Public technical colleges and research institutes teach two-handed work in rooms built for people: fetching parts from benches, filling shelves, serving machines. Fixed robot arms cannot follow the task from station to station. The institutes will buy, by a joint four-year tender, a wheeled humanoid robot with two arms, five-finger hands and a head with a camera. Bids are judged by measured acceptance tests. The colleges' own technicians will do repairs, so spare parts should be few and mostly standard.

The robot works among students on level indoor floors at 5 to 35 °C, and passes doors 2 m high. Students lead the arms by hand, and an arm must give way when it touches someone. With both arms loaded the robot must not tip. The institutes own grippers and tools that must fit in place of the hands.

| Item | Target or limit |
|---|---|
| Volume | 200 a year |
| Payload | 5 kg on each tool face |
| Tool face | ISO 9409-1-50-4-M6 |
| Working heights | 700 to 1,700 mm, with the tool face 250 mm beyond the base's front |
| Base outline | at most 850 x 650 mm |
| Height when travelling | at most 1,850 mm |
| Mass | at most 200 kg |
| Speed | at least 1.2 m/s |
| Stop for a person | within 2 m |
| Door sills | 10 mm |
| Supply | 48 V; 4 h at a mean of 300 W |
| Power lost | arms and body hold their pose with both loads |
| Contact with people | ISO/TS 15066 |
| Price | at most €95,000 |

The designer's answer:

## Loads that set the joints

The arm measures 730 mm from shoulder to tool face. Held level, its 5 kg asks 5 × 9.81 × 0.73 = 36 N m of the shoulder. I estimate the arm with its hand at 14 kg, which adds about 45 N m: 81 N m in all. The same sum gives about 34 N m at the elbow and 14 N m at the wrist bend. About 70 kg rests above the knee. In the travelling pose the hip lies 365 mm behind it, so the knee holds about 70 × 9.81 × 0.365 = 250 N m.

## Bringing the shoulder to the bench

A lifting column is the simple way to cover 700 to 1,700 mm, and it needs no torque to stand. But from the middle of the base the arm must stretch 639 mm to get 250 mm past the front edge. That loads the shoulder with about 81 × 639/730 = 71 N m. Moving the column forward would put the body's weight near the front casters during travel too.

I choose one folding leg with ankle, knee and hip, 380 and 435 mm between axes. In a stoop it carries the shoulder 185 mm ahead of the axle, at a height of 1,135 mm. The arm then stretches 454 mm for the same task, and the shoulder holds about 50 N m. Straight, the robot would stand 2,024 mm high and miss the doors; folded to travel it is 1,673 mm.

Each leg joint runs between two aluminium plates, with its drive on one side and a 50 x 65 mm ball bearing on the other, so the drive's own bearing does not take the side load alone. Twelve M8 screws on a 72 mm circle pass the 841 N m peak: 841/0.036/12 = 1.9 kN each. Friction of 0.15 carries that with 13 kN of preload, about half of what class 12.9 gives.

## One joint pattern in five sizes

Planetary gears cost less, but 5 arcmin of play would move the tool face by 1.1 mm. Strain wave gears have almost none and leave a hollow middle for cables. All 18 large joints share one pattern: frameless motor, reducer with crossed roller bearing, spring-applied brake and two encoder rings. Two sizes of drive board serve them all, which helps both the price and the colleges' spares. A parts list has yet to show that most spares are standard.

Rated and peak torques are 64/113 N m at the shoulder, 51/70 at upper-arm roll and elbow, 14/36 in the forearm and wrist, 140/229 in the waist and 380/841 in the leg. Rated torque at full speed takes 168, 160, 49, 220 and 298 W at the output, from motors of 300, 200, 100, 400 and 750 W. After the gear's losses, about a quarter, the elbow's motor falls a little short at full speed, and must run slower there. A larger shoulder joint would hold full reach for hours, but the leg would have to carry its weight all day. As drawn, the motor holds it only briefly; whether that will do is still to be asked of the buyers.

The neck's two geared servos give 2 N m. With the body upright, a 2 kg head nodding 25 degrees asks about 2 × 9.81 × 0.12 × sin 25° = 1 N m. With the body bent level it asks up to 2.4 N m, which they hold only briefly; longer holds need a stronger servo.

## Arms that can be led by hand

Six axes would place a tool, but the elbow could not move aside while the hand stays still. Seven allow that. Motor current is the cheap measure of touch, yet friction in a 100:1 gear hides light contact. Each arm joint therefore has a 7075 output flange with four gauged spokes.

At each bend the inner link ends in a barrel that holds the drive, and a fork grips it from both sides. The fork is split along its middle, so the next joint and its cable go in while it lies open.

## Standing on casters, driving on sprung wheels

Drive wheels fixed to the chassis would lose grip wherever the floor dips. Four casters carry the base instead. Each drive wheel trails on a swing arm under a 200 N gas strut: 200 × 190/120 = 317 N, and about 360 N with the weight of wheel and drive. Locks in the struts stiffen the base when it stands or brakes.

At their worst swivel the casters still support the robot 231 mm ahead of the axle, 221 mm behind and 157 mm to each side. The chassis is a 15 mm steel plate of about 36 kg. Aluminium would save 24 kg exactly where weight steadies the robot; I save it in the leg and arms.

## Seeing ankles and stopping

One scanner on the front would leave the flanks blind when the base turns. Four hang under the chassis and look out beneath the skirt, 50 mm above the floor. The wheels reach 1.49 m/s, and braking at 1 m/s² takes 1.49²/2 = 1.1 m. That asks about 90 N of each wheel, a quarter of its load. A safety relay cuts the drive power after 1.8 s, when the base has stopped, and all brakes close.

## Processes for 200 a year

Moulds for the skirt, chest shells and thigh covers would cost too much at this volume. They are thermoformed in ABS and trimmed, which asks for draft and generous corners. The head shells need screw pillars inside, so they are injection moulded, as is the waist cone.

Forks and wrist tees are investment cast in A356, because milling their thin walls from solid would waste most of the block. The larger tees and the hip barrel are sand cast. Only seats, holes and joint faces are machined. Leg plates and chest frame are milled from plate, joint housings turned, decks and brackets cut from sheet.

## Bought parts and cables

Reducers, motors, brakes, bearings, hands, casters, wheel drives, scanners and battery are bought. The battery holds 48 × 30 = 1,440 Wh, against 1,200 Wh needed.

Five cables climb the leg uncut through the bearing side of each joint, clamped on both sides with a slack bow between. In the arms each joint feeds the next through a 13 mm tube, wide enough for its 10.2 x 5.2 mm plug.

## Assembly and repair

Joints are built and closed on the bench. The chassis gets its wheels, scanners and electrics, then the skirt. The shin is screwed down from above; thigh, hip, chest frame, arms, chest shells and head follow. The fuse block and the leg cable's 60 A fuse lie under the two side decks, each held by two screws. With side decks and lid off, the skirt lifts up along the upright shin.

## Check against the brief

- **Volume:** met; no process needs more than 200 sets a year.
- **Payload:** missed as a lasting load at full reach, where the shoulder needs 81 N m against 64 rated. It holds briefly, under the 113 peak. Near the ends of their ranges the leg's joints also pass their 380 N m rating; I estimate up to 630 at the knee, under the 841 peak. The waist passes its 140 N m too when the body is bent level and turned sideways with both arms out: 2 × 81 = 162, under the 229 peak. With the load at the tool face the wrist bend just reaches its 14 N m rating. Carried out in a level hand, 5 kg overloads it; gripped 320 mm from the wrist's axis, about 5 × 180/320 = 2.8 kg can stay there for hours if the arm is bent. At full reach the shoulder bears only (64 − 45)/(9.81 × 0.87) = 2.2 kg in the hand that long. In longer holds the controller closes the brakes, which bear all these loads, and opens them when an arm is touched; how fast has to be tested. For lasting holds by motor the shoulder needs size 25, rated 140 N m, and wrist bend, waist and leg need stronger joints too. A fingertip presses with only 80 × 8.5/121 = 5.6 N.
- **Tool face:** met, with a 31.5 mm pilot, four M6 threads on a 50 mm circle and a 6 mm pin. The flange is 78 mm across where the standard has 63, and a tool that centres on its outside would not go over that. Its last 8 mm are therefore turned down to 63 mm.
- **Working heights:** met; the tool face gets 382 mm past the front at 700 mm and 320 mm at 1,700 mm, where 250 is asked. With 5 kg on the top shelf the shoulder is again over its rating, at about 72 N m.
- **Base outline:** met, 750 x 580 mm over the bumpers, of 850 x 650.
- **Travelling height:** met, 1,673 mm of 1,850.
- **Mass:** about 170 kg of 200 by estimate; to be weighed.
- **Speed:** met, 1.49 m/s against 1.2.
- **Stopping:** 1.1 m plus reaction time, which may be at most 0.59 s; to be tested. If the wheel driver fails to brake, the base rolls 1.8 × 1.49 = 2.7 m before the brakes close; a safety-rated watch on speed must close them sooner.
- **Sills:** two casters climbing 10 mm together ask about 390 N, close to the wheels' grip; to be tested. Driving forwards, each wheel's pull also presses it down, by 66/120 of that pull: at a friction of 0.5 the two grip with 2 × 360 × 0.5/(1 − 0.5 × 66/120) = 497 N. Backwards it is only 360/(1 + 0.5 × 66/120) = 282 N, so sills are to be crossed forwards. From rest the drive wheels themselves climb 10 mm only above a friction of √(80² − 70²)/70 = 0.55, so they must reach the sill rolling.
- **Supply:** met with a new battery, with 240 Wh to spare. Aged to 80% of its capacity, it lasts 1,440 × 0.8/300 = 3.8 h and has to be replaced.
- **Room temperature:** not shown; the battery's capacity at 5 °C and the joints' heat at 35 °C must be worked out.
- **Power lost:** met by calculation. The brakes hold 1,120 N m in the leg, where I estimate 630 at worst, 483 in the waist against 162, 121 at the shoulder against 81, and 40 at the wrist. The neck has no brake, so the head may nod.
- **Tipping:** missed until the leg has a guard. In a deep stoop the centre of mass should lie about 130 mm ahead of the axle, inside the 231 mm. Both loaded arms out to one side shift it 162/(180 × 9.81) = 0.092 m, inside the 157 mm. The straight leg leaning back leaves less margin, about 189 mm behind against 221; to be tested. There a push of 170 × 9.81 × 0.032/1.5 = 36 N at a height of 1.5 m tips it. In other poses the leg can stretch far enough to tip the robot. The controller bars those poses, and the backward lean too. Still to be worked out are the room that it must leave for a push and for the jolt when brakes close on a moving leg, and a safety-rated watch on the leg's angles that closes them within that room if the controller fails.
- **Contact:** missed at full speed, where the tool face does 2.6 × 0.73 = 1.9 m/s; with 5 kg it may meet a chest at about 280/√(9.2 × 25,000) = 0.6 m/s. The controller must slow the arms near people; then to be tested.
- **Price:** not costed; to be done before the bid. The shared joint pattern, the two drive boards, the castings and the thermoformed shells serve it.

The tipping guard and the watch on speed are not in the model that follows, and hold up its release.

design.py (build123d, millimetres) builds the pieces and their assembly, and ends with product, the parts list, where each made piece names the folder of its shop programs. Part 1 of 5:

FILE: design.py
"""Wheeled dual-arm humanoid: mobile base, folding leg, waist, two seven-axis arms with five-finger hands, and a head."""

import functools
import math
from collections import defaultdict
from typing import NamedTuple

from build123d import *


# ---------------------------------------------------------------- skeleton, ranges and pose
ANKLE_Z = 250
SHIN_LENGTH, THIGH_LENGTH = 380, 435
WAIST_Z, SHOULDER_Z, NOD_Z = 259, 562, 705  # up the spine from the hip axis
NECK_Y = 10
SHOULDER_X, UPPER_ARM, FOREARM, WRIST_TO_FLANGE = 285, 340, 210, 180
ELBOW_OFFSET = 15  # lets the elbow fold to 145 degrees
# Angles count from an upright leg and from arms held straight out sideways.
POSE = {"ankle": 53, "knee": -110, "hip": 53.5, "waist": 0, "neck yaw": 0, "neck pitch": 0}
RANGE = {"ankle": (-20, 70), "knee": (-150, 0), "hip": (0, 115), "waist": (-150, 150), "neck yaw": (-90, 90), "neck pitch": (-10, 25)}
ARM_AXES = ("shoulder pitch", "shoulder swing", "upper arm roll", "elbow", "forearm roll", "wrist bend", "wrist roll")
ARM_POSE = {"right": (1, 75, -47, 10, -4, 32, 170), "left": (-8, -61.5, 52.5, -25.5, -28, -23.5, -87)}
ARM_RANGE = ((-178, 178), (-120, 120), (-178, 178), (-145, 60), (-178, 178), (-60, 60), (-178, 178))
ARM_SPEED = (150, 150, 180, 180, 200, 200, 200)
PAYLOAD_KG = 5

# ---------------------------------------------------------------- fits and fasteners
PITCH = {2.5: 0.45, 3: 0.5, 4: 0.7, 5: 0.8, 6: 1, 8: 1.25, 10: 1.5, 12: 1.75}
TAP_DRILL = {2.5: 2.05, 3: 2.5, 4: 3.3, 5: 4.2, 6: 5, 8: 6.8, 10: 8.5, 12: 10.2}
CLEARANCE = {2.5: 2.9, 3: 3.4, 4: 4.5, 5: 5.5, 6: 6.6, 8: 9, 10: 11}
CAP_HEAD = {2.5: 4.5, 3: 5.5, 4: 7, 5: 8.5, 6: 10, 8: 13, 10: 16}  # ISO 4762
BUTTON_HEAD = {3: (5.7, 1.65), 4: (7.6, 2.2)}  # ISO 7380
SUNK_HEAD = {3: 6.72}  # ISO 10642
HEX_KEY = {2.5: 2, 3: 2.5, 4: 3, 5: 4, 6: 5, 8: 6, 10: 8}
INSERT_LENGTH = 6
SLIP, BOND, TIGHT = 0.04, 0.06, 0.03  # on diameter: play of a pilot, play of a bonded seat, interference of a press fit
MODULE_PLAY, CAP_PLAY, RING_BOND, RING_GRIP = 0.1, 0.3, 0.03, 0.01  # on diameter: a module in its link, a cap, a bonded outer ring, a pressed inner ring (k5)
LEAD_IN, MOULD_DRAFT = 0.5, 0.8
PAINT = 0.1  # two coats between a formed shell and what lies on it
PILOT = 1.5  # how deep an output hub enters the link that it drives
SEAM = 1  # between two links of an arm


class Spindle(NamedTuple):
    """What lies along a module's motor shaft; several sizes of module share it."""
    name: str
    tube: tuple  # outside, bore
    shaft_bore: float
    bearing: tuple  # bore, outside, width
    tube_bearing: tuple  # between the shaft's rear end and the centre tube; the seal in its front end has the same sizes
    cam_seat: float
    rotor_seat: float
    brake_seat: float
    post_circle: float
    post_angles: tuple
    post_screw: float
    board_d: float
    ring_d: tuple  # output and motor encoder rings
    motor_lead: tuple  # its diameter, and that of its hole


SMALL = Spindle("small", (15, 13), 19, (25, 32, 4), (15, 21, 4), 24, 28, 24, 43, (0, 120, 240), 2.5, 54, (25, 36), (3.2, 3.4))
LARGE = Spindle("large", (25, 22), 30, (40, 52, 7), (25, 32, 4), 38, 46, 38, 74, (70, 135, 225, 290), 3, 90, (42, 58), (6, 6.5))
HUB_FLAT, CAM_HUB = 0.6, (3, 8)  # depth of the flats that drive brake hub and wave generator; wall and length of a hat type's wave generator hub
REGISTER = (1, 5)  # wall and height of the housing's lip, which centres the reducer
DIAPHRAGM_ROOM, SHIELD_LIP, SHIELD_GRIP = 1, 1.5, 0.05  # the end shield is pressed in, and lies so far under the flexspline
BOARD_T, POST_LENGTH, RING_T, ENCODER_GAP, ENCODER_PLATE = 1.6, 6, 2.5, 0.5, (1.5, 4, 2.5)  # the encoder's coil plate: its thickness, that at its feet, and that at its plug
MOTOR_LEAD_AT, BUS_LEAD_AT, BRAKE_LEAD_AT, ENCODER_PLUG_AT = 45, 148, 325, 152  # degrees round the module
LEAD_NOTCH, BRAKE_LEAD_D = 3.5, 1.5  # leads come round the board's edge in notches so deep
# Where the leads meet a board, seen from its top: mouths of the 48 V socket, of a large board's CAN socket and of the torque sensor's socket.
BUS_IN, CAN_IN, GAUGE_IN = {"small": (-16.5, -4), "large": (-20, -5)}, (-21, 9), (-2.5, -15)
BUS_OUT, BUS_PADS = (2, 21), (6, 2.15)  # a small board's pads for the lead to the next one: their middle; pitch and hole
BUS_D, TRUNK_D, TAP_D, CORE_D = 5, 9, {"trunk": 7, "bus": 3}, 2
# On a small board a guide carries that lead: it is tied to a saddle, and enters the centre tube over a rounded ring.
GUIDE_RING, GUIDE_DECK, GUIDE_ARM, GUIDE_FOOT_D, GUIDE_HEIGHT, GUIDE_SADDLE = (12, 16), (2.5, 4.5), 4, 6, 6, (11, 16)
CABLE_TIE, LEAD_CLIP, LEAD_CLIP_INSET = (2.5, 1), (6, 0.8, 7), 22  # width and thickness; from the clip's screw to its lead, and to the rim of its fork
# The cables that run up the leg as a flat bundle: diameter, place across the bundle and through it, place in the waist's centre tube.
LEG_CABLES = {"trunk": (TRUNK_D, -5, 0, (0, -6)), "Ethernet": (5, 2, 2, (-3.6, 7.2)), "computer": (4, 1.6, -2.5, (6.2, 5.5)),
              "bus": (4, 6.8, 2.4, (-7.8, 0.5)), "stop": (4.5, 6.6, -2.1, (1.5, 7.5))}
HARNESS_CLAMP, HARNESS_WINDOW, HARNESS_FOOT, HARNESS_SCREWS = (8, 40, 12.5), (19.2, 9.2), 2.1, [(0, -16), (0, 16)]


class Module(NamedTuple):
    """A hollow joint module with a strain wave reducer. Its output face lies at z = 0, its body below."""
    size: int
    ratio: int
    rated: float  # N m, the lesser of what the motor gives for hours and the reducer's permitted mean torque
    peak: float  # N m, the reducer's repeated peak
    outside: float
    mount: tuple  # bolt circle, screw, holes; the two holes on the X axis take the screws that close the module
    rim_d: float  # of a hat type's circular spline, or of a cup type's nose
    rim: tuple  # bolt circle, screw, holes of a hat type's circular spline
    hub_d: float
    hub: tuple  # bolt circle, screw, holes of the output
    dowel: tuple
    pitch_d: float
    stack: tuple  # hat: output flange, circular spline, bearing, flexspline's brim; cup: inner ring, nose, outer ring, circular spline; then the housing's flange
    motor: tuple  # stator outside, bore, length
    brake: tuple  # outside, length
    spindle: Spindle

    def level(self, layers):
        """The z under so many layers of the stack."""
        return -sum(self.stack[:layers])

    @property
    def cup(self):
        """In a cup type the flexspline is the output; in a hat type, the circular spline."""
        return not self.rim

    @property
    def cam(self):
        """The z of the wave generator's back and front."""
        return (self.level(4) + 1, self.level(3) - 1) if self.cup else (self.level(2) - 1, self.level(1) - 0.5)

    @property
    def ring_face(self):
        return self.level(2) - 0.5

    @property
    def seat(self):
        return self.level(5)

    @property
    def pilot_d(self):
        return self.motor[0] + 6

    @property
    def flange_d(self):
        return self.outside + 2 * REGISTER[0]

    @property
    def room_d(self):
        """The opening in a link that the module slides into."""
        return self.flange_d + 0.5

    @property
    def shield(self):
        """The z of the shoulders under end shield and front bearing."""
        return self.level(4) - DIAPHRAGM_ROOM - SHIELD_LIP - self.spindle.bearing[2]

    @property
    def cam_hub(self):
        """The z from which to which the wave generator sits on the shaft. A hat type's cam is too small for that, and has a hub behind it."""
        return self.cam if self.cup else (self.cam[0] - CAM_HUB[1], self.cam[0])

    @property
    def floor(self):
        return self.seat - self.motor[2] - 2

    @property
    def back(self):
        return self.floor - self.spindle.bearing[2] - 2

    @property
    def brake_back(self):
        return self.back - self.brake[1]

    @property
    def track(self):
        """The z of the encoder rings' faces."""
        return self.brake_back - POST_LENGTH + ENCODER_GAP

    @property
    def shaft_end(self):
        return self.track + RING_T + 1

    @property
    def board(self):
        return self.brake_back - POST_LENGTH - ENCODER_PLATE[1]


M14 = Module(14, 100, 14, 36, 70, (64, 3, 8), 50, (44, 3, 8), 32, (25, 3, 6), (2, 8), 35.5, (9, 6, 14.5, 2.5, 6), (50, 34, 16), (48, 11), SMALL)
M17 = Module(17, 120, 51, 70, 80, (74, 3, 12), 60, (54, 3, 16), 39, (30, 4, 6), (2, 8), 43, (9, 6.5, 16.5, 3, 6), (60, 38, 18), (56, 14), SMALL)
M20 = Module(20, 120, 64, 113, 90, (84, 3, 12), 70, (62, 3, 16), 44, (33, 5, 6), (2, 8), 51, (10.5, 7.5, 17.5, 3, 6), (70, 44, 22), (56, 14), SMALL)
M25 = Module(25, 160, 140, 229, 110, (102, 4, 12), 85, (77, 4, 16), 60, (46, 6, 6), (5, 12), 63.5, (11, 10, 19.5, 3, 9), (85, 58, 24), (86, 17), LARGE)
# A cup type fits the leg's drums where a hat type of its strength would not; its flanges are made to order.
M40 = Module(40, 160, 380, 841, 142, (132, 6, 16), 116, (), 88, (72, 8, 12), (5, 12), 101.5, (12.5, 15, 19, 17, 10), (115, 72, 32), (100, 17), LARGE)
SENSOR_RIM_T = {14: 4, 17: 4, 20: 5, 25: 5}
TUBE_END, GAUGE_LEAD_Z, GAUGE_GROOVE, POTTING = -5.5, -3.6, 4.5, 1  # the gauges' lead crosses the hub in a groove so deep, above the centre tube
CUP_BOSS, SEAL_W, END_FLOAT, TUBE_FLARE = (64, 3), 2, 0.2, (0.4, 1.5)
FLANGE_LIP, SPLINE_SPIGOT = (3.5, 2), (2, 1)  # wall and height: the lip centres an output flange on its circular spline, the spigot that in its bearing
SPOKES, SPOKE_TOP, SPOKE, SPOKE_LENGTH = 4, -3, {14: 5, 17: 7, 20: 9}, 7  # of a torque sensor; their width goes by size
SPOKE_SLOT, SPOKE_ROOT, SPOKE_RELIEF = 3, 1.4, 0.5  # the slots beside a spoke, their corner radius, and the air under it
SEAT_DOWEL, SEAT_DOWEL_AT = (4, 10), {20: (45, 225), 17: (195, 345)}  # they take a bend module's torque into its tee; by size, degrees round its bolt circle

# ---------------------------------------------------------------- base
BASE_PLAN = ((0, -392, 520), (274, -318, 100), (274, 330, 125), (0, 348, 1500))  # its +X half: x, y, corner radius
SKIRT_FOOT_Z, SKIRT_SHOULDER_Z, DECK_Z, LID_Z = 62, 205, 228, 268
SKIRT_FLARE, SKIRT_BEVEL, SKIRT_EDGE, SKIRT_WALL = 5, 22, 6, 2.5
HOOD_FRONT_Y, HOOD_RAMP_Y, HOOD_CORNER_X, RAMP_ANGLE = -72, -12, 205, 30
SCOOP_TOP_Y, SCOOP_SLOPE, SCOOP_HALF = -312, 35, 54
DECK_T, DECK_RIM, DECK_BACK_Y, DECK_SEAM_X, STRIP_FRONT_Y = 1.5, 7, -86, 76, -298
SHIN_SLOT_Y, NOTCH_HALF, NOTCH_Y = -185, 114, 108
DECK_POSTS = ((146, -308), (234, -102))
LID_POSTS = ((257, 59), (193, 298))
POST_D = 14
POD, POD_DOWN = (96, 34, 3), 36  # the bezel in the scoop, and how far down its slope
POD_LENS_X, POD_LENS_D, POD_WINDOW = 29, 13, 17
BASE_CAMERA = (80, 22, 22)
SONAR, SONAR_RIM, SONAR_Z, SONAR_SIDE_Y = (56, 26), (1, 3, 35), 162, -226  # the rim: land, depth, bevel
SERVICE_PANEL, SERVICE_AT = (170, 26), (128, 228)  # in the left flank
PANEL_BEZEL, PANEL_DEPTH, PANEL_SCREWS, PANEL_CLAMP = 2, 22, ((-15, 0), (35, 0)), (70, 32, 23, 1.5)  # the clamp: length, width, height, sheet
BUMPER_Z, BUMPER, BUMPER_ENDS = 64, (11, 20), (-145, 270)
BUMPER_LEAD_X, BUMPER_LEAD_Z = 54, BUMPER_Z + BUMPER[1] / 2
CHASSIS_Z, CHASSIS_T, CHASSIS_INSET = 125, 15, 6
# The chassis stands on four casters. Each drive wheel trails on a swing arm, so that its own pull presses it down, and a gas strut loads it with 360 N.
CASTER_D, CASTER_TRAIL, CASTER_HOLES, CASTER_AT = 100, 25, 54, {"front": (188, -256), "rear": (182, 246)}
WHEEL_D, WHEEL_W, WHEEL_X, WHEEL_WELL = 160, 45, 197, ((110, 247), (-80, 88))
DRIVE_D, DRIVE_LENGTH, DRIVE_NOSE, DRIVE_BOLTS = 96, 58, 60, (80, 6, 6)
ARM_X, ARM_T, ARM_PIVOT, ARM_EYES = 170, 23, (-120, 66), (20, 14)  # the eyes: metal round the pivot, and round the strut's pin
PIVOT_BLOCK, PIVOT_SCREWS, BUSH_LENGTH = (30, 80, 18), [(0, -31), (0, 31)], 12  # the block: across, and length and height of its foot
SHOULDER_SCREWS, PIVOT_D, STRUT_PIN = {16: (12, 18, 24, 11, 8), 10: (8, 13, 16, 7, 5)}, 16, 10  # ISO 7379: thread, its length, head, its height, key
STRUT_Y, STRUT_Z, STRUT_TRAVEL = 70, (50, 229), (-16, 24)  # its two eyes; the wheel drops 10 and rises 15
STRUT_TUBE, STRUT_ROD, STRUT_PISTON, STRUT_EYE, STRUT_VALVE = (22, 125), 8, (18, 8, 97), (18, 24), (20, 40, 26)  # a third size counts down from the upper eye
STRUT_POST_T, STRUT_FOOT, STRUT_SCREWS = 20, (92, 170, 18), (136, 160)  # the foot: from y, to y, height
BATTERY, BATTERY_Y, BATTERY_PLUG, STRAP = (330, 210, 122), 215, (55, 16, 12), (40, 2)  # the plug: x, height, how far it stands out
# Four scanners hang upside down under the chassis, outside the wheels, and look out under skirt and bumpers 50 above the floor.
SCANNER, SCANNER_BODY, SCANNER_DROP, SCANNER_SOCKETS = (80, 80, 80), 42, 16, (30, 14, 28)  # the sockets' window, and how far it lies under the chassis
# x, y, turn from looking ahead, and the hole in the chassis for its cables
SCANNERS = {"right": (-232, 126, -90, (-54, 10)), "rear": (0, 300, 180, (-18, 10)), "front": (0, -328, 0, (18, 10)), "left": (232, 126, 90, (54, 10))}
# length, width, height, x, y of the units on the chassis
BAY = {"Motion controller": (150, 100, 55, -145, -223), "Wheel driver": (150, 100, 35, 145, -223), "Converter": (110, 56, 30, 0, -305),
       "Contactor": (70, 44, 55, -40, -150), "Safety relay": (80, 44, 40, 0, -90), "Braking resistor": (130, 40, 20, 0, 60),
       "Fuse block": (70, 50, 50, 174, -135), "Trunk fuse": (70, 44, 42, -174, -138)}
UNIT_FOOT, CONTACTOR_PITCH = 11, 80  # two contactors stand in series
SERVICE_OPENING, BATTERY_OPENING = ((174, -187), 100, 176, 20), ((0, 210), 360, 226, 14)  # over the fuses, and over the battery
POWER_BOARD, POWER_BOARD_Y, BOARD_POST = (120, 90), -227, 10
POWER_PLUGS = {"contactor": (-42, 24), "resistor": (0, 32), "relay": (38, -32), "wheels": (40, 30), "converter": (0, -32), "controller": (-38, -32)}
FLOOR_Z = CHASSIS_Z + CHASSIS_T

# ---------------------------------------------------------------- leg
DRUM_D, SHIN_PLATE_T, SHIN_WAIST = 152, 24, 104
LEG_PLATE_X, LEG_PLATE_T = 84, 16  # thigh plates and ankle cheeks
LEG_FACE_X = LEG_PLATE_X + PILOT
DRUM_HALF = LEG_FACE_X + M40.ring_face
DRUM_BOLTS, MOUNT_SINK, CABLE_GROOVE, HIP_CABLE_HOLE, HIP_CABLE_TURN = (136, 6, 6), 7, (26, 13), (22, 60), 48
IDLER_BEARING, IDLER_BOLTS, IDLER_FLANGE, IDLER_BORE = (50, 65, 7), (68, 5, 4), (80, 4), 36
IDLER_POCKET = (122, 15)  # room for the drive board
CHEEK_FOOT, CHEEK_WAIST, CHEEK_EAR, CHEEK_SCREWS, CHEEK_DOWELS = 107, 60, 28, (-97, -79, 79, 97), (-45, 45)
LEG_DOWEL, DRUM_DOWEL, DRUM_DOWELS = (6, 16), (5, 12), [polar(DRUM_BOLTS[0] / 2, angle) for angle in (60, 240)]  # they line each idler bearing up with its module
CHEEK_CLAMP, SHIN_CLAMPS, THIGH_CLAMP, HIP_CLAMP = (-70, 0), ((88, 0), (SHIN_LENGTH - 88, 0)), (272, 36), (35, 0)  # of the harness, on both sides of each joint
ANKLE_CAP = (108, 11.5, 2, 5)  # across, high, wall, bevel
SHIN_BRIDGE = (190, 0, 170, 60)  # along the link, forward, length, depth
THIGH_BRIDGE = (213, 15, 134, 60)
BRIDGE_WALL = 16
COVER_X, COVER_BAND, COVER_DEPTH, COVER_BEVEL, COVER_WALL = 90.5, 28, 42, 22, 2.5
COVER_SCREWS = ((-14, 46), (THIGH_LENGTH + 14, -46))  # along the thigh, forward
HIP_STEM_D = 114
CONE_ROWS, CONE_WALL, CONE_POST = ((108, 83, 82), (254, 106, 86)), 2.5, (50, 47)  # height, half width, half depth
CONE_FLOOR_Z, CONE_POST_D = CONE_ROWS[0][0] + CONE_WALL, 10

# ---------------------------------------------------------------- chest, neck and head
# height, half width, front, half width of the front panel, its bulge, where the side begins, back
BELLY_ROWS = ((255, 131, -96, 96, 24, -36, 95), (340, 136, -101, 99, 24, -38, 101), (420, 140, -106, 101, 24, -40, 105), (500, 142, -110, 104, 25, -36, 106))
BREAST_ROWS = (BELLY_ROWS[-1], (545, 141, -99, 110, 20, -34, 103), (590, 140, -85, 116, 15, -32, 95), (635, 138, -68, 121, 10, -28, 80))
CHEST_EDGE, CHEST_WALL, CHEST_OPENING = 13, 2.5, (140, 124)
CHEST_DRAFT, CHEST_LAND, CHEST_RELIEF = 1.2, 20, 1  # roof and floor fall away from the seam, and bear on a land of the frame
CHEST_BOTTOM, CHEST_TOP = BELLY_ROWS[0][0], BREAST_ROWS[-1][0]
FRAME_X, FRAME_T, FRAME_HALF, FRAME_END = 118, 12, 48, 36  # outer face, plates, half depth in the middle and at the ends
FRAME_FOOT_Z, FRAME_TOP_Z = CHEST_BOTTOM + CHEST_WALL + FRAME_T, CHEST_TOP - CHEST_WALL - FRAME_T
FRAME_SCREWS, FRAME_SINK, SHELL_SCREW = (-28, 0, 28), 6.5, (112, 14)
TRAY, TRAY_Z, TRAY_SCREW_Z = (2 * FRAME_X, 170, 2), 495, 60
COMPUTER, COMPUTER_Z, SPEAKER, SPEAKER_Z = (150, 110, 42), 478, (110, 50, 22), 550
JUNCTION_T = 26
JUNCTION_Y = JUNCTION_T / 2 - FRAME_HALF
GRILLE, GRILLE_PITCH, GRILLE_D = (112, 66), 7.5, 3
BARREL_D, BARREL_BOLTS, BARREL_BORE = 100, (80, 5, 8), 64
SERVO_D, SERVO_LENGTH, SERVO_BOLTS, HORN, HORN_BOLTS, SERVO_BORE = 48, 40, (41, 3, 4), (32, 5), (22, 3, 4), 10
COLLAR = (116, 108, 88, 17)  # foot, top, bore, height
COLLAR_BOLTS, ROOF_HOLE = (98, 3, (2, -26)), 80  # circle, screw, angles: all stand on the land
NECK_D, NECK_FLOOR_Z, NECK_TOP_Z, NECK_WALL = 84, 648, 715, 3
BRACKET_T, NECK_SHEET, YOKE_X, YOKE_SCREWS, BUSHED_HOLE = 3, 6, -21, (12, 58), 14
CABLE_BUSHES = {IDLER_BORE: (31, 30, 2), BUSHED_HOLE: (10, 10.5, 1.5)}  # by hole: bore, length, lip
# height, left, right, front, back, fullness
HEAD_ROWS = (
    (686, -14, 14, -66, -34, 2), (694, -32, 32, -75, 6, 2), (712, -51, 51, -83, 56, 2), (745, -73, 73, -92, 89, 2.15),
    (785, -86, 86, -97, 106, 2.2), (825, -91, 91, -99, 112, 2.25), (865, -91, 91, -97, 113, 2.25), (900, -84, 84, -88, 104, 2.2),
    (928, -67, 67, -68, 84, 2.1), (947, -44, 44, -42, 58, 2), (956, -22, 22, -17, 33, 2), (959, -6, 6, 1, 15, 2))
HEAD_WALL, HEAD_PILLAR, PILLAR_Y, FACE_BOSS_Y = 2.5, (44, 895), (-60, 60), -81
NECK_OPENING = ((47.5, -51, 30), (45.5, 59, 44))  # its +X half
VISOR, VISOR_Z, MICROPHONE_Z = (134, 36), 864, 816
MOUTH_Z, MOUTH_PITCH, MOUTH_W, MOUTH_LENGTHS = 760, 13, 5, (24, 36, 26, 36, 24)
EAR_D, EAR_Y, EAR_Z, EAR_X = 84, 6, 828, (74, 97)
EAR_LUG = (9, 22)
FACE_PLATE_Y, FACE_BOSSES, HEAD_CAMERA, HEAD_CAMERA_X = -46, ((-24, 800), (10, 800), (-24, 832), (10, 832)), (80, 22, 22), -10


# ---------------------------------------------------------------- arms
class Fork(NamedTuple):
    """The outer link of a bend axis: two cheeks that flow into a tube. Z is the bend axis, X runs out along the tube."""
    radius: float  # of the cheeks
    height: float  # from the middle to a cap
    gap: float  # from the middle to a cheek's inner face
    rows: tuple  # x, half width, half height, fullness, how far the section wraps round the cheeks
    throat: tuple  # outline of the opening: far end of the +Y flank, apex, far end of the -Y flank
    throat_fillet: float
    screws: tuple  # where the two halves are screwed together
    dowel_y: float  # of the two dowels between the halves
    bend: Module  # drives it
    roll: Module  # sits in its tube
    idler: tuple  # bearing: bore, outside, width

    @property
    def length(self):
        return self.rows[-1][0]

    @property
    def face(self):
        """The x of the roll module's output face."""
        return self.length + SEAM + PILOT

    @property
    def dowels(self):
        """They stand in the ring that the roll module sits on."""
        return [(self.face + self.roll.seat - SEAT_RING / 2, way * self.dowel_y) for way in (1, -1)]


class Tee(NamedTuple):
    """The inner link of a bend axis: a stem that ends in a cross barrel. Z is the bend axis, the stem comes from -X."""
    fork: Fork
    roll: Module  # drives it
    offset: float  # of the roll axis along Y
    rows: tuple  # x, y from, y to, z from, z to, fullness

    @property
    def length(self):
        return -self.rows[0][0]

    @property
    def radius(self):
        return self.fork.radius - SEAM

    @property
    def half(self):
        return self.fork.gap - SEAM

    @property
    def window_d(self):
        """The opening in the barrel through which the stem's screws are driven."""
        return math.ceil(self.roll.hub[0] + CAP_HEAD[self.roll.hub[1]] + 1)


SHOULDER_FORK = Fork(
    51, 71, 51.5,
    ((0, 50, 69, 5, 0), (48, 50, 69, 5, 1), (62, 50, 66, 3.5, 0.9), (82, 51, 59, 2.5, 0.55), (110, 52.5, 54, 2.05, 0.15), (145, 53, 53, 2, 0), (184, 52, 52, 2, 0)),
    ((128, 120), (59, 0), (128, -120)), 30, tuple((x, way * y) for x, y in ((108, 42.5), (140, 43), (168, 44.5)) for way in (1, -1)), 49, M20, M17, (75, 90, 7))
ELBOW_FORK = Fork(
    51, 67, 49,
    ((0, 50, 65, 5, 0), (48, 50, 65, 5, 1), (58, 49, 59, 3.3, 0.9), (75, 47, 51, 2.4, 0.55), (100, 45, 46, 2.05, 0.15), (128, 44, 44, 2, 0), (159, 42, 42, 2, 0)),
    ((-4, 120), (64, -28.5), (200, -80)), 12, ((72, 38), (119, 34.5), (119, -34.5), (98, -34)), 40.5, M17, M14, (75, 90, 7))
WRIST_FORK = Fork(
    44, 59, 43,
    ((0, 43, 57, 5, 0), (41, 43, 57, 5, 1), (49, 42.5, 51, 3.3, 0.9), (64, 42, 45, 2.4, 0.55), (88, 42, 42, 2.05, 0.15), (118, 41.5, 41.5, 2, 0), (149, 39.5, 39.5, 2, 0)),
    ((-20, 120), (49, 0), (-20, -120)), 10, ((76, 34), (76, -34), (109, 32.5), (109, -32.5)), 38, M14, M14, (65, 80, 7))
SHOULDER_TEE = Tee(SHOULDER_FORK, M20, 0, ((-74, -49.5, 49.5, -49.5, 49.5, 2), (-37, -49, 49, -49, 49, 2), (0, -48, 48, -48, 48, 2)))
ELBOW_TEE = Tee(ELBOW_FORK, M17, ELBOW_OFFSET, ((-155, -37, 67, -52, 52, 2), (-125, -26, 65, -51, 51, 2), (-90, -14, 58, -48, 48, 2.1), (-55, -9, 50, -45, 45, 2.2), (0, -8, 46, -44, 44, 2.2)))
WRIST_TEE = Tee(WRIST_FORK, M14, 0, ((-50, -41.5, 41.5, -41.5, 41.5, 2), (-25, -41, 41, -40, 40, 2), (0, -41, 41, -39, 39, 2)))
FORK_WALL, TEE_WALL, CHEEK_WEB, STEM_WEB, SEAT_RING, FORK_BOSS_D, FORK_LUG, FORK_SINK_D = 3, 4, 5, 5, 9, 10, 6, 6
CAP_T, CAP_RIM, CAP_RING = 2.5, 2.5, (0.5, 3.5, 0.5)  # the ring on a cap: its share of the diameter, width, depth
CAP_SCREW_INSET, CAP_SCREW_ANGLES, SPOT_FACE_D = 9.5, (60, 180, 300), 8.5
FORK_DOWEL, IDLER_FLOAT = (3, 8), 0.5  # the idler bearing finds its own depth in a seat that is so much deeper
CABLE_SLOT, CABLE_HOLE_LENGTH, CABLE_HOLE_SLOPE, PLUG_T = (12, 6.2), 32, 30, 2.5  # the slot passes an XT30 plug, 10.2 x 5.2
FLANGE_D = 78
TOOL_BOLTS, TOOL_PILOT, TOOL_PIN, TOOL_RIM = (50, 6, 4), 31.5, 6, (63, 8)  # ISO 9409-1-50-4-M6; the rim, on which some tools centre: across and long
ADAPTER = (64, 20, 76, 12)  # neck across and long, spigot across and long
HAND_SCREWS = (45, 135, 225, 315)

# ---------------------------------------------------------------- hands; X runs out along the fingers from the cuff, Z is the back
CUFF_D, CUFF_LENGTH = 84, 52
PALM_ROWS = ((44, -32, 32, -20, 30, 2.5), (72, -46, 42, -20, 33, 3), (115, -49, 48, -16, 31, 3.6), (148, -48, 48, -11, 27, 4.5), (166, -47, 47, -8, 24, 5))
KNUCKLES = {"index": (181, -35, -6), "middle": (184, -12, -2), "ring": (181, 12, 2), "little": (177, 35, 6)}  # left hand: x, y, splay
KNUCKLE_Z, FINGER_W, FIRST_LINK, TIP_LINK, TIP_BEND = 13, 18, 53, 68, 16
HEEL_PIN, PALM_PIN, TIP_PIN = (7, -8.5), (4, 6), (4, -6)  # x, z from the knuckle, and from the middle joint
FINGER_STROKE, FINGER_MOTOR = 13, (10, 36)
THUMB_ROOT, THUMB_PLANE, THUMB_LENGTH = (66, -23, -35), 54, 76
THUMB_POSE = {"left": 38, "right": 26}
HAND_LEAD = {"left": ((101, 2, 34), (78, 14, 84), (52, 42, 126), (32, 70, 120), (22, 74, 84), (11, 40.5, 58)),  # about the flange
             "right": ((105, 4, 42), (86, 12, 100), (56, 34, 128), (20, 64, 116), (4, 70, 80), (0, 42, 58))}
THUMB_RANGE, SOCKET_TURN = (12, 70), {"left": 135, "right": -3}
HAND_SEAM, BACK_COVER, PALM_PAD = 0.6, (-20, 8), ((116, 12), 84, 54, 20)  # y and z of the back cover's edges; place, length, width and corner radius
PALM_SCREWS, PALM_WINDOW, THUMB_PAD = ((86, 0), (126, 2)), ((76, 15), 20, 8, 3), ((43, -4), 26, 19, 6)


# ================================================================ modelling helpers
ON_FLOOR = (Align.CENTER, Align.CENTER, Align.MIN)
HANGING = (Align.CENTER, Align.CENTER, Align.MAX)


def slope(angle):
    return math.tan(math.radians(angle))


def outline(corners, plane=Plane.XY):
    """A sketch through corners (x, y). A third value rounds the corner by that radius or, if negative, chamfers it."""
    ends = []
    for before, corner, after in zip([corners[-1], *corners[:-1]], corners, [*corners[1:], corners[0]]):
        at, size = Vector(corner[:2]), corner[2] if len(corner) > 2 else 0
        back, on = (Vector(before[:2]) - at).normalized(), (Vector(after[:2]) - at).normalized()
        half = math.radians(back.get_angle(on)) / 2
        if size > 0:
            reach = size / math.tan(half)
            ends.append((at + back * reach, at + (back + on).normalized() * (size / math.sin(half) - size), at + on * reach))
        else:
            ends.append((at - back * size, at - on * size) if size else (at,))
    if sum(a[0] * b[1] - a[1] * b[0] for a, b in zip(corners, [*corners[1:], corners[0]])) < 0:
        ends = [end[::-1] for end in ends[::-1]]
    with BuildSketch(plane) as sketch:
        with BuildLine():
            for here, following in zip(ends, [*ends[1:], ends[0]]):
                if len(here) > 1:
                    (Line, ThreePointArc)[len(here) - 2](*here)
                Line(here[-1], following[0])
        make_face()
    return sketch.sketch


def both_sides(half):
    """The corners of an outline that is symmetric about x = 0, from those of its +X half."""
    return [*half, *((-c[0], *c[1:]) for c in half[::-1] if abs(c[0]) > 1e-6)]


def inset(corners, by):
    """The corners (x, y, radius) of an anticlockwise convex outline, moved inward."""
    moved = []
    for before, corner, after in zip([corners[-1], *corners[:-1]], corners, [*corners[1:], corners[0]]):
        at = Vector(corner[:2])
        back, on = (Vector(before[:2]) - at).normalized(), (Vector(after[:2]) - at).normalized()
        at += (back + on).normalized() * (by / math.sin(math.radians(back.get_angle(on)) / 2))
        moved.append((at.X, at.Y, corner[2] - by))
    return moved


def even(rows, count):
    """Rows at even steps, on curves that pass through the given ones and never overshoot them."""
    steps = [math.hypot(b[0] - a[0], max(abs(v - u) for u, v in zip(a[1:], b[1:]))) for a, b in zip(rows, rows[1:])]
    rates = [[(v - u) / h for u, v in zip(a, b)] for a, b, h in zip(rows, rows[1:], steps)]
    slopes = [rates[0], *([2 * p * q / (p + q) if p * q > 0 else 0 for p, q in zip(a, b)] for a, b in zip(rates, rates[1:])), rates[-1]]
    out = []
    for i in range(count):
        s, k = i * sum(steps) / (count - 1), 0
        while k < len(steps) - 1 and s > steps[k]:
            s, k = s - steps[k], k + 1
        t, h = s / steps[k], steps[k]
        weights = ((1 + 2 * t) * (1 - t) ** 2, t * (1 - t) ** 2 * h, t * t * (3 - 2 * t), t * t * (t - 1) * h)
        out.append([sum(w * v for w, v in zip(weights, values)) for values in zip(rows[k], slopes[k], rows[k + 1], slopes[k + 1])])
    return out


def oval(u0, u1, v0, v1, fullness):
    """Points round a section: fullness 2 is an ellipse, 6 nearly square."""
    rim = [polar(1, angle) for angle in range(-90, 270, 15)]
    reach = [(abs(c) ** fullness + abs(s) ** fullness) ** (1 / fullness) for c, s in rim]
    return [((u0 + u1 + (u1 - u0) * c / r) / 2, (v0 + v1 + (v1 - v0) * s / r) / 2) for (c, s), r in zip(rim, reach)]


def closed_curve(points):
    return Wire([Edge.make_spline([Vector(p) for p in points], periodic=True, parameters=list(range(len(points) + 1)))])


def sculpted(rows, plane, wall=0.0, count=12):
    """A loft along the plane's normal through rows (height, u from, u to, v from, v to, fullness); with wall, the room inside it."""
    rows, sections = even(rows, count), []
    for k, row in enumerate(rows):
        low, high = rows[max(k - 1, 0)], rows[min(k + 1, count - 1)]
        u0, u1, v0, v1 = (row[i] + wall * math.hypot(1, (high[i] - low[i]) / (high[0] - low[0])) * (1 if i % 2 else -1) for i in range(1, 5))
        if min(u1 - u0, v1 - v0) > 8 * wall:
            sections.append(plane.offset(row[0]) * closed_curve(oval(u0, u1, v0, v1, row[5])))
    return Solid.make_loft(sections)


def circle_of(bolts, start=0.0):
    """The points of a bolt circle (diameter, screw, holes)."""
    return [polar(bolts[0] / 2, start + 360 * k / bolts[2]) for k in range(bolts[2])]


def between_axes(bolts):
    return circle_of(bolts, 180 / bolts[2])


def corners_of(length, width, x=0.0, y=0.0):
    return [(x + i * length / 2, y + j * width / 2) for i in (-1, 1) for j in (-1, 1)]


def facing(axis, at, across=None):
    """A plane square to "+X", "-Y" and so on, at that coordinate, whose normal points that way."""
    normal = Vector(*(float(axis[0] + "1") * (axis[1] == name) for name in "XYZ"))
    return Plane(origin=normal * at * float(axis[0] + "1"), x_dir=across or ((0, 1, 0) if axis[1] == "X" else (1, 0, 0)), z_dir=normal)


def seen_on(plane, points):
    """Where points in space lie on the plane."""
    return [tuple(plane.to_local_coords(Vector(p)))[:2] for p in points]


def sharp_edges(part, hollow):
    """The sharp inner or outer edges of a part."""
    normals = defaultdict(list)
    for face in part.faces():
        for edge in face.edges():
            normals[edge].append(face.normal_at(edge @ 0.5))
    return [edge for edge, n in normals.items() if n[0].get_angle(n[-1]) > 5 and hollow == part.is_inside(edge @ 0.5 + (n[0] - n[-1]).normalized() * 0.3)]


# The next helpers add a feature to the part that is being built.
def turn(profile, mode=Mode.ADD):
    """Revolves corners (radius, z) about Z."""
    revolve(outline(profile, Plane.XZ), Axis.Z, mode=mode)


def sleeve(bore, outside, bottom, top, mode=Mode.ADD):
    turn([(bore / 2, bottom), (outside / 2, bottom), (outside / 2, top), (bore / 2, top)], mode)


def holes(plane, points, d, depth):
    with Locations(plane), Locations(*points):
        Cylinder(d / 2, depth, align=HANGING, mode=Mode.SUBTRACT)


def bosses(plane, points, d, height, mode=Mode.ADD):
    with Locations(plane), Locations(*points):
        Cylinder(d / 2, height, align=ON_FLOOR, mode=mode)


def drafted(plane, points, d, height, mode=Mode.ADD, draft=MOULD_DRAFT):
    """Bosses that widen from the plane by a mould's draft."""
    with Locations(plane), Locations(*points):
        Cone(d / 2, d / 2 + height * slope(draft), height, align=ON_FLOOR, mode=mode)


def drafted_pad(plane, at, length, width, height):
    """A rib that narrows from the plane by a mould's draft."""
    corners = [(at[0] + i * length / 2, at[1] + j * width / 2, 1) for i, j in ((1, -1), (1, 1), (-1, 1), (-1, -1))]
    loft([outline(inset(corners, z * slope(MOULD_DRAFT)), plane.offset(z)) for z in (0, height)], ruled=True)


def lead_in(plane, d):
    """Chamfers the mouth of a bore at the plane's origin."""
    with Locations(plane):
        Cone(d / 2 - LEAD_IN, d / 2 + LEAD_IN, 2 * LEAD_IN, align=HANGING, mode=Mode.SUBTRACT)


def dowel_holes(plane, points, size):
    """Blind and reamed, for half of a dowel's length."""
    holes(plane, points, size[0], size[1] / 2 + 1)


def tapped(plane, points, screw, depth):
    """Blind threads, drilled three pitches deeper."""
    holes(plane, points, screw, depth)
    holes(plane, points, TAP_DRILL[screw], depth + 3 * PITCH[screw])


def counterbored(plane, points, screw, sink, depth):
    holes(plane, points, CLEARANCE[screw], depth)
    holes(plane, points, CAP_HEAD[screw] + 1, sink)


def pocket(plane, at, length, width, radius, depth, mode=Mode.SUBTRACT, draft=0.0):
    """A rounded rectangle, or with a radius of half its width a slot, sunk into the plane."""
    with BuildSketch(plane) as sketch, Locations(at):
        if 2 * radius < min(length, width):
            RectangleRounded(length, width, radius)
        else:
            SlotOverall(max(length, width), min(length, width), rotation=90 * (width > length))
    extrude(sketch.sketch, -depth, taper=draft, mode=mode)


def pad(plane, at, length, width, radius, height):
    pocket(plane, at, length, width, radius, -height, Mode.ADD)


def bend_radius(thickness):
    return thickness * (1.5 if thickness > 4 else 1)


def folded(path, thickness, plane):
    """The edge view of a bent sheet that lies left of the path."""
    ways = [(Vector(b) - Vector(a)).normalized() for a, b in zip(path, path[1:])]
    near, far = [], []
    for point, before, after in zip(path, [ways[0], *ways], [*ways, ways[-1]]):
        bend, mean = before.cross(after).Z, (before + after).normalized()
        shift = Vector(-mean.Y, mean.X) * (thickness / mean.dot(after))
        near.append((*point, (abs(bend) > 1e-6) * (bend_radius(thickness) + thickness * (bend > 0))))
        far.append((point[0] + shift.X, point[1] + shift.Y, (abs(bend) > 1e-6) * (bend_radius(thickness) + thickness * (bend < 0))))
    return outline(near + far[::-1], plane)


# ================================================================ standard parts
def make_cap_screw(d, length):
    with BuildPart() as screw:
        turn([(0, -length), (d / 2, -length), (d / 2, 0), (CAP_HEAD[d] / 2, 0), (CAP_HEAD[d] / 2, d), (0, d)])
        with BuildSketch(Plane.XY.offset(d)):
            RegularPolygon(HEX_KEY[d] / 2, 6, major_radius=False)
        extrude(amount=-0.55 * d, mode=Mode.SUBTRACT)
    return screw.part


def make_button_screw(d, length):
    across, high = BUTTON_HEAD[d]
    with BuildPart() as screw:
        turn([(0, -length), (d / 2, -length), (d / 2, 0), (across / 2, 0), (across / 2, 0.3 * high), (0.22 * across, high), (0, high)])
        with BuildSketch(Plane.XY.offset(high)):
            RegularPolygon((HEX_KEY[d] - 0.5) / 2, 6, major_radius=False)
        extrude(amount=-0.6 * high, mode=Mode.SUBTRACT)
    return screw.part


def make_sunk_screw(d, length):
    with BuildPart() as screw:
        turn([(0, -length), (d / 2, -length), (d / 2, (d - SUNK_HEAD[d]) / 2), (SUNK_HEAD[d] / 2, 0), (0, 0)])
        with BuildSketch():
            RegularPolygon((HEX_KEY[d] - 0.5) / 2, 6, major_radius=False)
        extrude(amount=-0.4 * d, mode=Mode.SUBTRACT)
    return screw.part


def spacer_thread(d, length):
    return min(2.5 * d, length - 1.3)


def make_dowel(d, length):
    with BuildPart() as dowel:
        turn([(0, 0), (d / 2, 0, -d / 10), (d / 2, length, -d / 10), (0, length)])
    return dowel.part


def make_insert():
    with BuildPart() as insert:
        sleeve(4, 5, -INSERT_LENGTH, 0)
    return insert.part


def make_spacer(d, length, stud):
    """A hexagon spacer with a stud below z = 0 and a thread in its top."""
    with BuildPart() as spacer:
        with BuildSketch():
            RegularPolygon(CAP_HEAD[d] / 2, 6, major_radius=False)
        extrude(amount=length)
        Cylinder(d / 2, stud, align=HANGING)
        holes(Plane.XY.offset(length), [(0, 0)], d, spacer_thread(d, length))
    return spacer.part


def make_bearing_ring(bearing, outer):
    bore, outside, width = bearing
    race = (bore + outside) / 2
    with BuildPart() as ring:
        seat, track = (outside / 2, (race + SLIP) / 2) if outer else (bore / 2, (race - SLIP) / 2)
        turn([(track, 0), (seat, 0, -0.3), (seat, width, -0.3), (track, width)])
    return ring.part


# ================================================================ outer bodies, from which shells and castings are cut
def base_plan(z, by):
    return outline(inset(both_sides(BASE_PLAN), by), Plane.XY.offset(z))


def skirt_flare(z):
    """How far the skirt stands outside the base's plan at height z."""
    return SKIRT_FLARE * (SKIRT_SHOULDER_Z - z) / (SKIRT_SHOULDER_Z - SKIRT_FOOT_Z)


SCOOP = Plane(origin=(0, SCOOP_TOP_Y, DECK_Z), x_dir=(1, 0, 0), z_dir=(0, -slope(SCOOP_SLOPE), 1))


@functools.cache
def base_body(wall=0.0, foot=SKIRT_FOOT_Z):
    """The base's tub, or with wall the room in it: bevelled low front with its scoop, raised hood behind."""
    bevel = SKIRT_BEVEL / (DECK_Z - SKIRT_SHOULDER_Z)
    with BuildPart() as hood:
        corners = [(HOOD_CORNER_X, HOOD_FRONT_Y, 10), (HOOD_CORNER_X + 120, HOOD_FRONT_Y + 90, 10), (HOOD_CORNER_X + 120, 400, 10)]
        loft([outline(inset(both_sides(corners), wall + (z - DECK_Z) * slope(5)), Plane.XY.offset(z)) for z in (SKIRT_SHOULDER_Z - 30, LID_Z - wall)])
        ramp = Plane(origin=(0, HOOD_RAMP_Y, LID_Z), z_dir=(0, -slope(RAMP_ANGLE), 1))
        split(bisect_by=ramp.offset(-wall), keep=Keep.BOTTOM)
    with BuildPart() as top:
        loft([base_plan(z, (z - SKIRT_SHOULDER_Z) * bevel + wall * math.hypot(1, bevel)) for z in (foot - 1, DECK_Z - wall)], ruled=True)
        add(hood.part)
    with BuildPart() as body:
        loft([base_plan(z, wall - skirt_flare(z)) for z in (foot, LID_Z + 1)], ruled=True)
        add(top.part, mode=Mode.INTERSECT)
        across = Plane(origin=SCOOP.origin, x_dir=(1, 0, 0), z_dir=-SCOOP.y_dir)
        trough = [(SCOOP_HALF, 0, 4), (SCOOP_HALF + 60, 60, 4)]
        extrude(outline(inset(both_sides(trough), -wall), across), 120, both=True, mode=Mode.SUBTRACT)
        for hollow, radius in ((True, SKIRT_WALL + wall), (False, SKIRT_EDGE - wall)):
            fillet([edge for edge in sharp_edges(body.part, hollow) if (edge @ 0.5).Z > foot + 1], radius)
    return body.part


@functools.cache
def thigh_cover_body(wall=0.0, foot=0.0):
    """A long bevelled pan; the knee lies at the origin, the hip along X, and Z points outward."""
    radius, bevel = DRUM_D / 2 + COVER_WALL + 1, COVER_BEVEL / (COVER_DEPTH - COVER_BAND)
    band = COVER_BAND - wall * (math.hypot(1, bevel) - 1) / (bevel - slope(3))
    edge = radius - wall - band * slope(3)
    with BuildPart() as body:
        for z, r in ((foot, radius - wall - foot * slope(3)), (band, edge), (COVER_DEPTH - wall, edge - (COVER_DEPTH - wall - band) * bevel)):
            with BuildSketch(Plane.XY.offset(z)), Locations((THIGH_LENGTH / 2, 0)):
                SlotCenterToCenter(THIGH_LENGTH, 2 * r)
        loft(ruled=True)
        fillet([e for e in body.edges() if e.bounding_box().min.Z > band - 0.1 and e.bounding_box().size.Z < 0.1], 6 - wall)
    return body.part


@functools.cache
def chest_body(way, wall=0.0):
    """Belly and breast, which meet at a crease; a bulging front panel between two facets. It has draft to the front (-1) or the rear (1)."""
    spare = {CHEST_BOTTOM: -4, CHEST_TOP: 4}
    with BuildPart() as body:
        for rows in (BELLY_ROWS, BREAST_ROWS):
            sections = []
            for z, half, front, panel, bulge, side, back in rows:
                corners = [(0, front, 300), (panel, front + bulge, 16), (half - 1, side, 30), (half + 1, 0, 40), (half - 4, back - 6, 45), (0, back, 900)]
                sections.append(outline(inset(both_sides(corners), wall), Plane.XY.offset(z + spare.get(z, 0))))
            loft(sections)
        for z, up in ((CHEST_BOTTOM, -1), (CHEST_TOP, 1)):
            split(bisect_by=Plane(origin=(0, way * CHEST_LAND, z - up * wall), z_dir=(0, way * slope(CHEST_DRAFT), up)), keep=Keep.BOTTOM)
        ends = [face for face in body.faces() if abs(face.normal_at().Z) > 0.99]
        fillet([edge for face in ends for edge in face.edges()], CHEST_EDGE - wall)
    return body.part


@functools.cache
def cone_body(wall=0.0):
    (bottom, *foot), (top, *rim) = CONE_ROWS
    with BuildPart() as body:
        for z, (a, b) in ((bottom + wall, foot), (top, rim)):
            with BuildSketch(Plane.XY.offset(z)):
                Ellipse(a - wall, b - wall)
        loft(ruled=True)
        fillet(body.faces().sort_by(Axis.Z)[0].edges(), 4 - wall)
    return body.part


@functools.cache
def head_body(wall=0.0):
    """The small flats at crown and chin have draft."""
    with BuildPart() as body:
        add(sculpted(HEAD_ROWS, Plane.XY, wall, 26))
        chin, crown = (face.center() for face in body.faces().filter_by(Plane.XY).sort_by(Axis.Z))
        for at, way, up in ((crown, 1, 1), (crown, -1, 1), (chin + (0, 12, 0), -1, -1)):
            split(bisect_by=Plane(origin=at, z_dir=(0, way * slope(MOULD_DRAFT), up)), keep=Keep.BOTTOM)
    return body.part


@functools.cache
def fork_tube(fork, wall=0.0):
    """The tube of a fork, whose first sections wrap round the cheeks; with wall, the room in it."""
    rows, sections = even(fork.rows, 18), []
    for before, (x, width, height, fullness, wrap), after in zip([rows[0], *rows], rows, [*rows[1:], rows[-1]]):
        width, height = width - wall, height - wall * math.hypot(1, (after[2] - before[2]) / (after[0] - before[0]))
        x += 1 if wall and x > fork.length - 1 else 0
        rim = oval(-width, width, -height, height, fullness)
        sections.append(closed_curve([(x - wrap * (fork.radius - math.sqrt(max(fork.radius**2 - y * y, 100))), y, z) for y, z in rim]))
    return Solid.make_loft(sections)


@functools.cache
def fork_throat(fork):
    """The room in which the inner link's barrel and stem swing."""
    left, apex, right = fork.throat
    with BuildPart() as throat:
        extrude(outline([left, apex, right, (-200, right[1]), (-200, left[1])]), fork.gap, both=True)
        flanks = [e for e in throat.edges() if e.bounding_box().size.Z < 1 and e.bounding_box().min.X > -199]
        fillet(flanks, fork.throat_fillet)
        Cylinder(fork.radius + 0.5, 2 * fork.gap, rotation=(0, 0, 180))
    return throat.part


@functools.cache
def tee_body(tee):
    with BuildPart() as body:
        add(sculpted(tee.rows, Plane.YZ, count=8))
        Cylinder(tee.radius, 2 * tee.half)
    return body.part


# ================================================================ joint modules; every part is drawn where it lies in its module
def closing_points(m):
    return [p for p in circle_of(m.mount) if abs(p[1]) < 1]


def mount_points(m):
    return [p for p in circle_of(m.mount) if abs(p[1]) > 1]


def rim_points(m):
    """The screws of a hat type's circular spline; under a torque sensor they stand in groups between the spokes."""
    if m.size not in SPOKE:
        return between_axes(m.rim)
    group, spread = m.rim[2] // SPOKES, 180 / SPOKES
    return [polar(m.rim[0] / 2, spread * (2 * k + n / (group - 1) - 0.5)) for k in range(SPOKES) for n in range(group)]


def seat_dowels(m):
    return [polar(m.mount[0] / 2, angle) for angle in SEAT_DOWEL_AT.get(m.size, ())]


def post_points(spindle):
    return [polar(spindle.post_circle / 2, angle) for angle in spindle.post_angles]


def lead_point(m):
    """Where the motor's lead leaves the housing: beside the brake or, where that is nearly as large as the motor, through it."""
    hole = m.spindle.motor_lead[1]
    return polar(m.brake[0] / 2 + 2.5 if m.motor[0] > m.brake[0] + 2 * hole + 5 else m.spindle.post_circle / 2, MOTOR_LEAD_AT)

def dowel_point(m):
    return m.hub[0] / 2, 0


def output_seat(m, plane, depth, bore=None):
    """In the link that a module drives: pilot, screw holes, dowel hole and cable bore. The plane is the module's output face."""
    inward = Plane(plane.origin, plane.x_dir, -plane.z_dir)
    holes(plane, [(0, 0)], m.hub_d, PILOT + 1)
    holes(inward, between_axes(m.hub), CLEARANCE[m.hub[1]], depth)
    holes(inward, [dowel_point(m)], m.dowel[0], depth)
    holes(inward, [(0, 0)], bore or m.spindle.tube[0], depth)


def module_seat(m, plane, depth, points):
    """In the link that holds a module: room for the reducer, shoulder, pilot bore and threads. The plane is the module's output face."""
    holes(plane, [(0, 0)], m.room_d, -m.seat)
    holes(plane, [(0, 0)], m.pilot_d, depth - m.seat)
    if depth > 2 * SEAT_RING:
        tapped(plane.offset(m.seat), points, m.mount[1], 2.5 * m.mount[1] + 4)
    else:
        holes(plane.offset(m.seat), points, m.mount[1], depth)


def motor_housing(m):
    """Register, stator bore and bearing seat are turned in one chucking."""
    stator, (bore, outside, width) = m.motor[0], m.spindle.bearing
    top, pilot, seat, register = m.level(4), (m.pilot_d - MODULE_PLAY) / 2, (outside + RING_BOND) / 2, (m.outside + RING_BOND) / 2
    with BuildPart() as housing:
        turn([(outside / 2 - 1.2, m.back), (pilot, m.back, -1), (pilot, m.seat), (m.flange_d / 2, m.seat, -LEAD_IN), (m.flange_d / 2, top + REGISTER[1]),
              (register, top + REGISTER[1], -0.3), (register, top), (stator / 2 + 2 if m.cup else race_d(m) / 2, top), (stator / 2 + 1, top - DIAPHRAGM_ROOM),
              (stator / 2 + 1, m.shield), (stator / 2, m.shield, -0.3), (stator / 2, m.floor + 1),
              (stator / 2 - 1.5, m.floor + 1), (stator / 2 - 1.5, m.floor), (seat, m.floor, -0.3), (seat, m.floor - width), (outside / 2 - 1.2, m.floor - width)])
        holes(Plane.XY.offset(top), mount_points(m), CLEARANCE[m.mount[1]], m.stack[4])
        holes(Plane.XY.offset(top), closing_points(m), m.mount[1], m.stack[4])
        if seat_dowels(m):
            holes(Plane.XY.offset(top), seat_dowels(m), SEAT_DOWEL[0], m.stack[4])
        holes(Plane.XY.offset(m.floor), post_points(m.spindle), m.spindle.post_screw, m.floor - m.back)
        holes(Plane.XY.offset(m.floor), [lead_point(m)], m.spindle.motor_lead[1], m.floor - m.back)
    return housing.part


def end_shield(m):
    outside, top = m.spindle.bearing[1], m.level(4) - DIAPHRAGM_ROOM
    rim, seat, lip = m.motor[0] / 2 + 1 + SHIELD_GRIP / 2, (outside + RING_BOND) / 2, top - SHIELD_LIP + END_FLOAT
    with BuildPart() as shield:
        turn([(seat, m.shield, -0.3), (rim, m.shield, -0.3), (rim, top), (outside / 2 - 1.2, top), (outside / 2 - 1.2, lip), (seat, lip)])
    return shield.part


def shaft_flats(m):
    """Seat, z from and z to of the flats for the brake's hub and for the wave generator."""
    return (m.spindle.brake_seat, m.shaft_end, m.back - 1.5), (m.spindle.cam_seat, m.cam_hub[0] + 1, m.cam_hub[1])


def hub_flat(seat, bottom, top):
    """Adds to a hub's bore the flat that bears on the shaft's."""
    with BuildSketch(Plane.XY.offset(bottom)) as segment:
        Circle(seat / 2 + 1)
        split(bisect_by=Plane.YZ.offset(seat / 2 - HUB_FLAT + BOND))
    extrude(segment.sketch, top - bottom)


def rotor_shaft(m):
    """Its hubs slide on cold up to a shoulder; a flat drives each, and retaining compound takes up its play."""
    s, (shoulder, top), end = m.spindle, m.cam_hub, m.shaft_end
    journal, cam, brake, rotor = (s.bearing[0] + RING_GRIP) / 2, (s.cam_seat - RING_BOND) / 2, (s.brake_seat - RING_BOND) / 2, (s.rotor_seat - BOND) / 2
    bore, socket, deep = s.shaft_bore / 2, (s.tube_bearing[1] + RING_BOND) / 2, s.tube_bearing[2]
    with BuildPart() as shaft:
        turn([(bore, end + deep), (socket, end + deep), (socket, end, -0.3), (brake, end, -0.3), (brake, m.back - 0.5), (journal, m.back - 0.5, -0.3), (journal, m.floor),
              (rotor, m.floor, -0.3), (rotor, m.shield, -0.3), (journal, m.shield), (journal, shoulder, -0.3), (cam, shoulder), (cam, top, -0.3),
              (socket, top, -0.3), (socket, top - deep), (bore, top - deep)])
        for seat, low, high in shaft_flats(m):
            with Locations((seat / 2 - HUB_FLAT, 0, low)):
                Box(2, seat, high - low, align=(Align.MIN, Align.CENTER, Align.MIN), mode=Mode.SUBTRACT)
    return shaft.part


def make_shaft_seal(spindle):
    """It turns with the rotor shaft, and its lip runs on the centre tube: the reducer's grease stays away from brake and encoder."""
    bore, outside, width = spindle.tube_bearing
    with BuildPart() as seal:
        turn([(bore / 2 + 1, 0), (outside / 2 + 0.1, 0, -0.4), (outside / 2 + 0.1, width - 0.5), (bore / 2, width - 0.5), (bore / 2, width - 1.2)])
    return seal.part


def spoke_start(m):
    """The radius at which a torque sensor's spokes leave its hub."""
    return m.hub_d / 2 + 0.25


def on_spokes(m, length, width, z):
    """A rounded patch on the middle of each spoke."""
    with BuildSketch(Plane.XY.offset(z)) as patches, PolarLocations(spoke_start(m) + SPOKE_LENGTH / 2, SPOKES, 180 / SPOKES):
        RectangleRounded(length, width, SPOKE_ROOT)
    return patches.sketch


def sensor_seats(m):
    """The sectors between a torque sensor's spokes, in which the heads of the rim's screws lie."""
    with BuildSketch(Plane.XY.offset(SPOKE_TOP)) as seats:
        Circle((m.rim[0] + CAP_HEAD[m.rim[1]] + 1) / 2)
        Circle(spoke_start(m), mode=Mode.SUBTRACT)
        with PolarLocations(m.rim_d / 2, SPOKES, 180 / SPOKES):
            Rectangle(m.rim_d, SPOKE[m.size], mode=Mode.SUBTRACT)
        fillet([corner for corner in seats.vertices() if abs(corner.Y) > 0.01], SPOKE_ROOT)
    return seats.sketch


def sensor_slots(m):
    """They part rim from hub, and run out along both flanks of each spoke."""
    end = spoke_start(m) + SPOKE_LENGTH
    with BuildSketch(Plane.XY.offset(SPOKE_TOP)) as slots:
        Circle(spoke_start(m) + SPOKE_SLOT)
        with PolarLocations(end / 2, SPOKES, 180 / SPOKES):
            Rectangle(end, SPOKE[m.size] + 2 * SPOKE_SLOT)
            Rectangle(end + 1, SPOKE[m.size], mode=Mode.SUBTRACT)
        Circle(spoke_start(m), mode=Mode.SUBTRACT)
        fillet([corner for corner in slots.vertices() if abs(corner.Y) > 0.01], SPOKE_ROOT)
    return slots.sketch


def spoke_reliefs(m):
    """They keep the spokes off the circular spline."""
    return on_spokes(m, SPOKE_LENGTH + 1, SPOKE[m.size] + SPOKE_SLOT + 1, m.level(1))


def gauge_groove(m, spare=2.5):
    """Between two of the hub's screws; it runs so far past the hub's bore and its rim."""
    inside, outside = m.spindle.tube[1] / 2, m.hub_d / 2
    with BuildSketch(Plane.XY.offset(-GAUGE_GROOVE)) as groove, Locations((-(inside + outside) / 2 - 0.5, 0)):
        RectangleRounded(outside - inside + 2 * spare, SPOKE_SLOT, SPOKE_ROOT)
    return groove.sketch


def hub_holes(m):
    holes(Plane.XY, between_axes(m.hub), m.hub[1], m.stack[0])
    holes(Plane.XY, [dowel_point(m)], m.dowel[0], m.stack[0])


def flange_blank(m, top):
    """An output flange as it is turned, with the top of its rim at that z."""
    bottom, hub, (seat, bore) = m.level(1), (m.hub_d - SLIP) / 2, (d / 2 for d in m.spindle.tube)
    register, outside, lip = (m.rim_d + RING_BOND) / 2, m.rim_d / 2 + FLANGE_LIP[0], bottom - FLANGE_LIP[1]
    with BuildPart() as blank:
        turn([(seat, bottom, -LEAD_IN), (register, bottom), (register, lip, -0.3), (outside, lip), (outside, top), (hub, top), (hub, 0, -LEAD_IN),
              (bore, 0, -1), (bore, TUBE_END), (seat, TUBE_END)])
    return blank.part


def output_flange(m, spokes=True):
    """Hub and rim, with a lip that centres it on the circular spline. In the arms four gauged spokes join the two, and the torque shears them."""
    bottom = m.level(1)
    rim_top = bottom + SENSOR_RIM_T[m.size]
    with BuildPart() as flange:
        add(flange_blank(m, SPOKE_TOP if spokes else rim_top))
        if spokes:
            extrude(sensor_slots(m), bottom - SPOKE_TOP, mode=Mode.SUBTRACT)
            extrude(sensor_seats(m), rim_top - SPOKE_TOP, mode=Mode.SUBTRACT)
            extrude(spoke_reliefs(m), SPOKE_RELIEF, mode=Mode.SUBTRACT)
            extrude(gauge_groove(m), GAUGE_GROOVE, mode=Mode.SUBTRACT)
        holes(Plane.XY, rim_points(m), CLEARANCE[m.rim[1]], -bottom)
        hub_holes(m)
    return flange.part


def make_gauges(m):
    """The silicone over the shear gauges, which are bonded on the spokes' open top faces. It fills the slots, and so keeps the reducer's grease in, and it holds the lead in its groove."""
    with BuildPart() as potting:
        sleeve(m.hub_d + 0.5, m.hub_d + 2 * SPOKE_SLOT - 0.5, SPOKE_TOP, SPOKE_TOP + POTTING)
        extrude(on_spokes(m, SPOKE_LENGTH - 1, SPOKE[m.size] - 0.5, SPOKE_TOP), POTTING)
        extrude(sensor_slots(m), m.level(1) - SPOKE_TOP)
        extrude(gauge_groove(m, 0.5), GAUGE_GROOVE + SPOKE_TOP + POTTING)
    return potting.part


def centre_tube(m):
    """Bonded against a shoulder in the output flange; its rear end runs in a bearing in the rotor shaft, and flares for the cables."""
    outside, bore = (m.spindle.tube[0] - SLIP) / 2, m.spindle.tube[1] / 2
    with BuildPart() as tube:
        turn([(bore, m.track + TUBE_FLARE[1]), (bore + TUBE_FLARE[0], m.track), (outside, m.track, -0.3), (outside, TUBE_END, -0.3), (bore, TUBE_END)])
    return tube.part


BUS_PAD_POINTS = corners_of(BUS_PADS[0], 0, *BUS_OUT)[::3]
GUIDE_FEET, TIE_AT = post_points(SMALL)[:2], (BUS_OUT[0], sum(GUIDE_SADDLE) / 2)
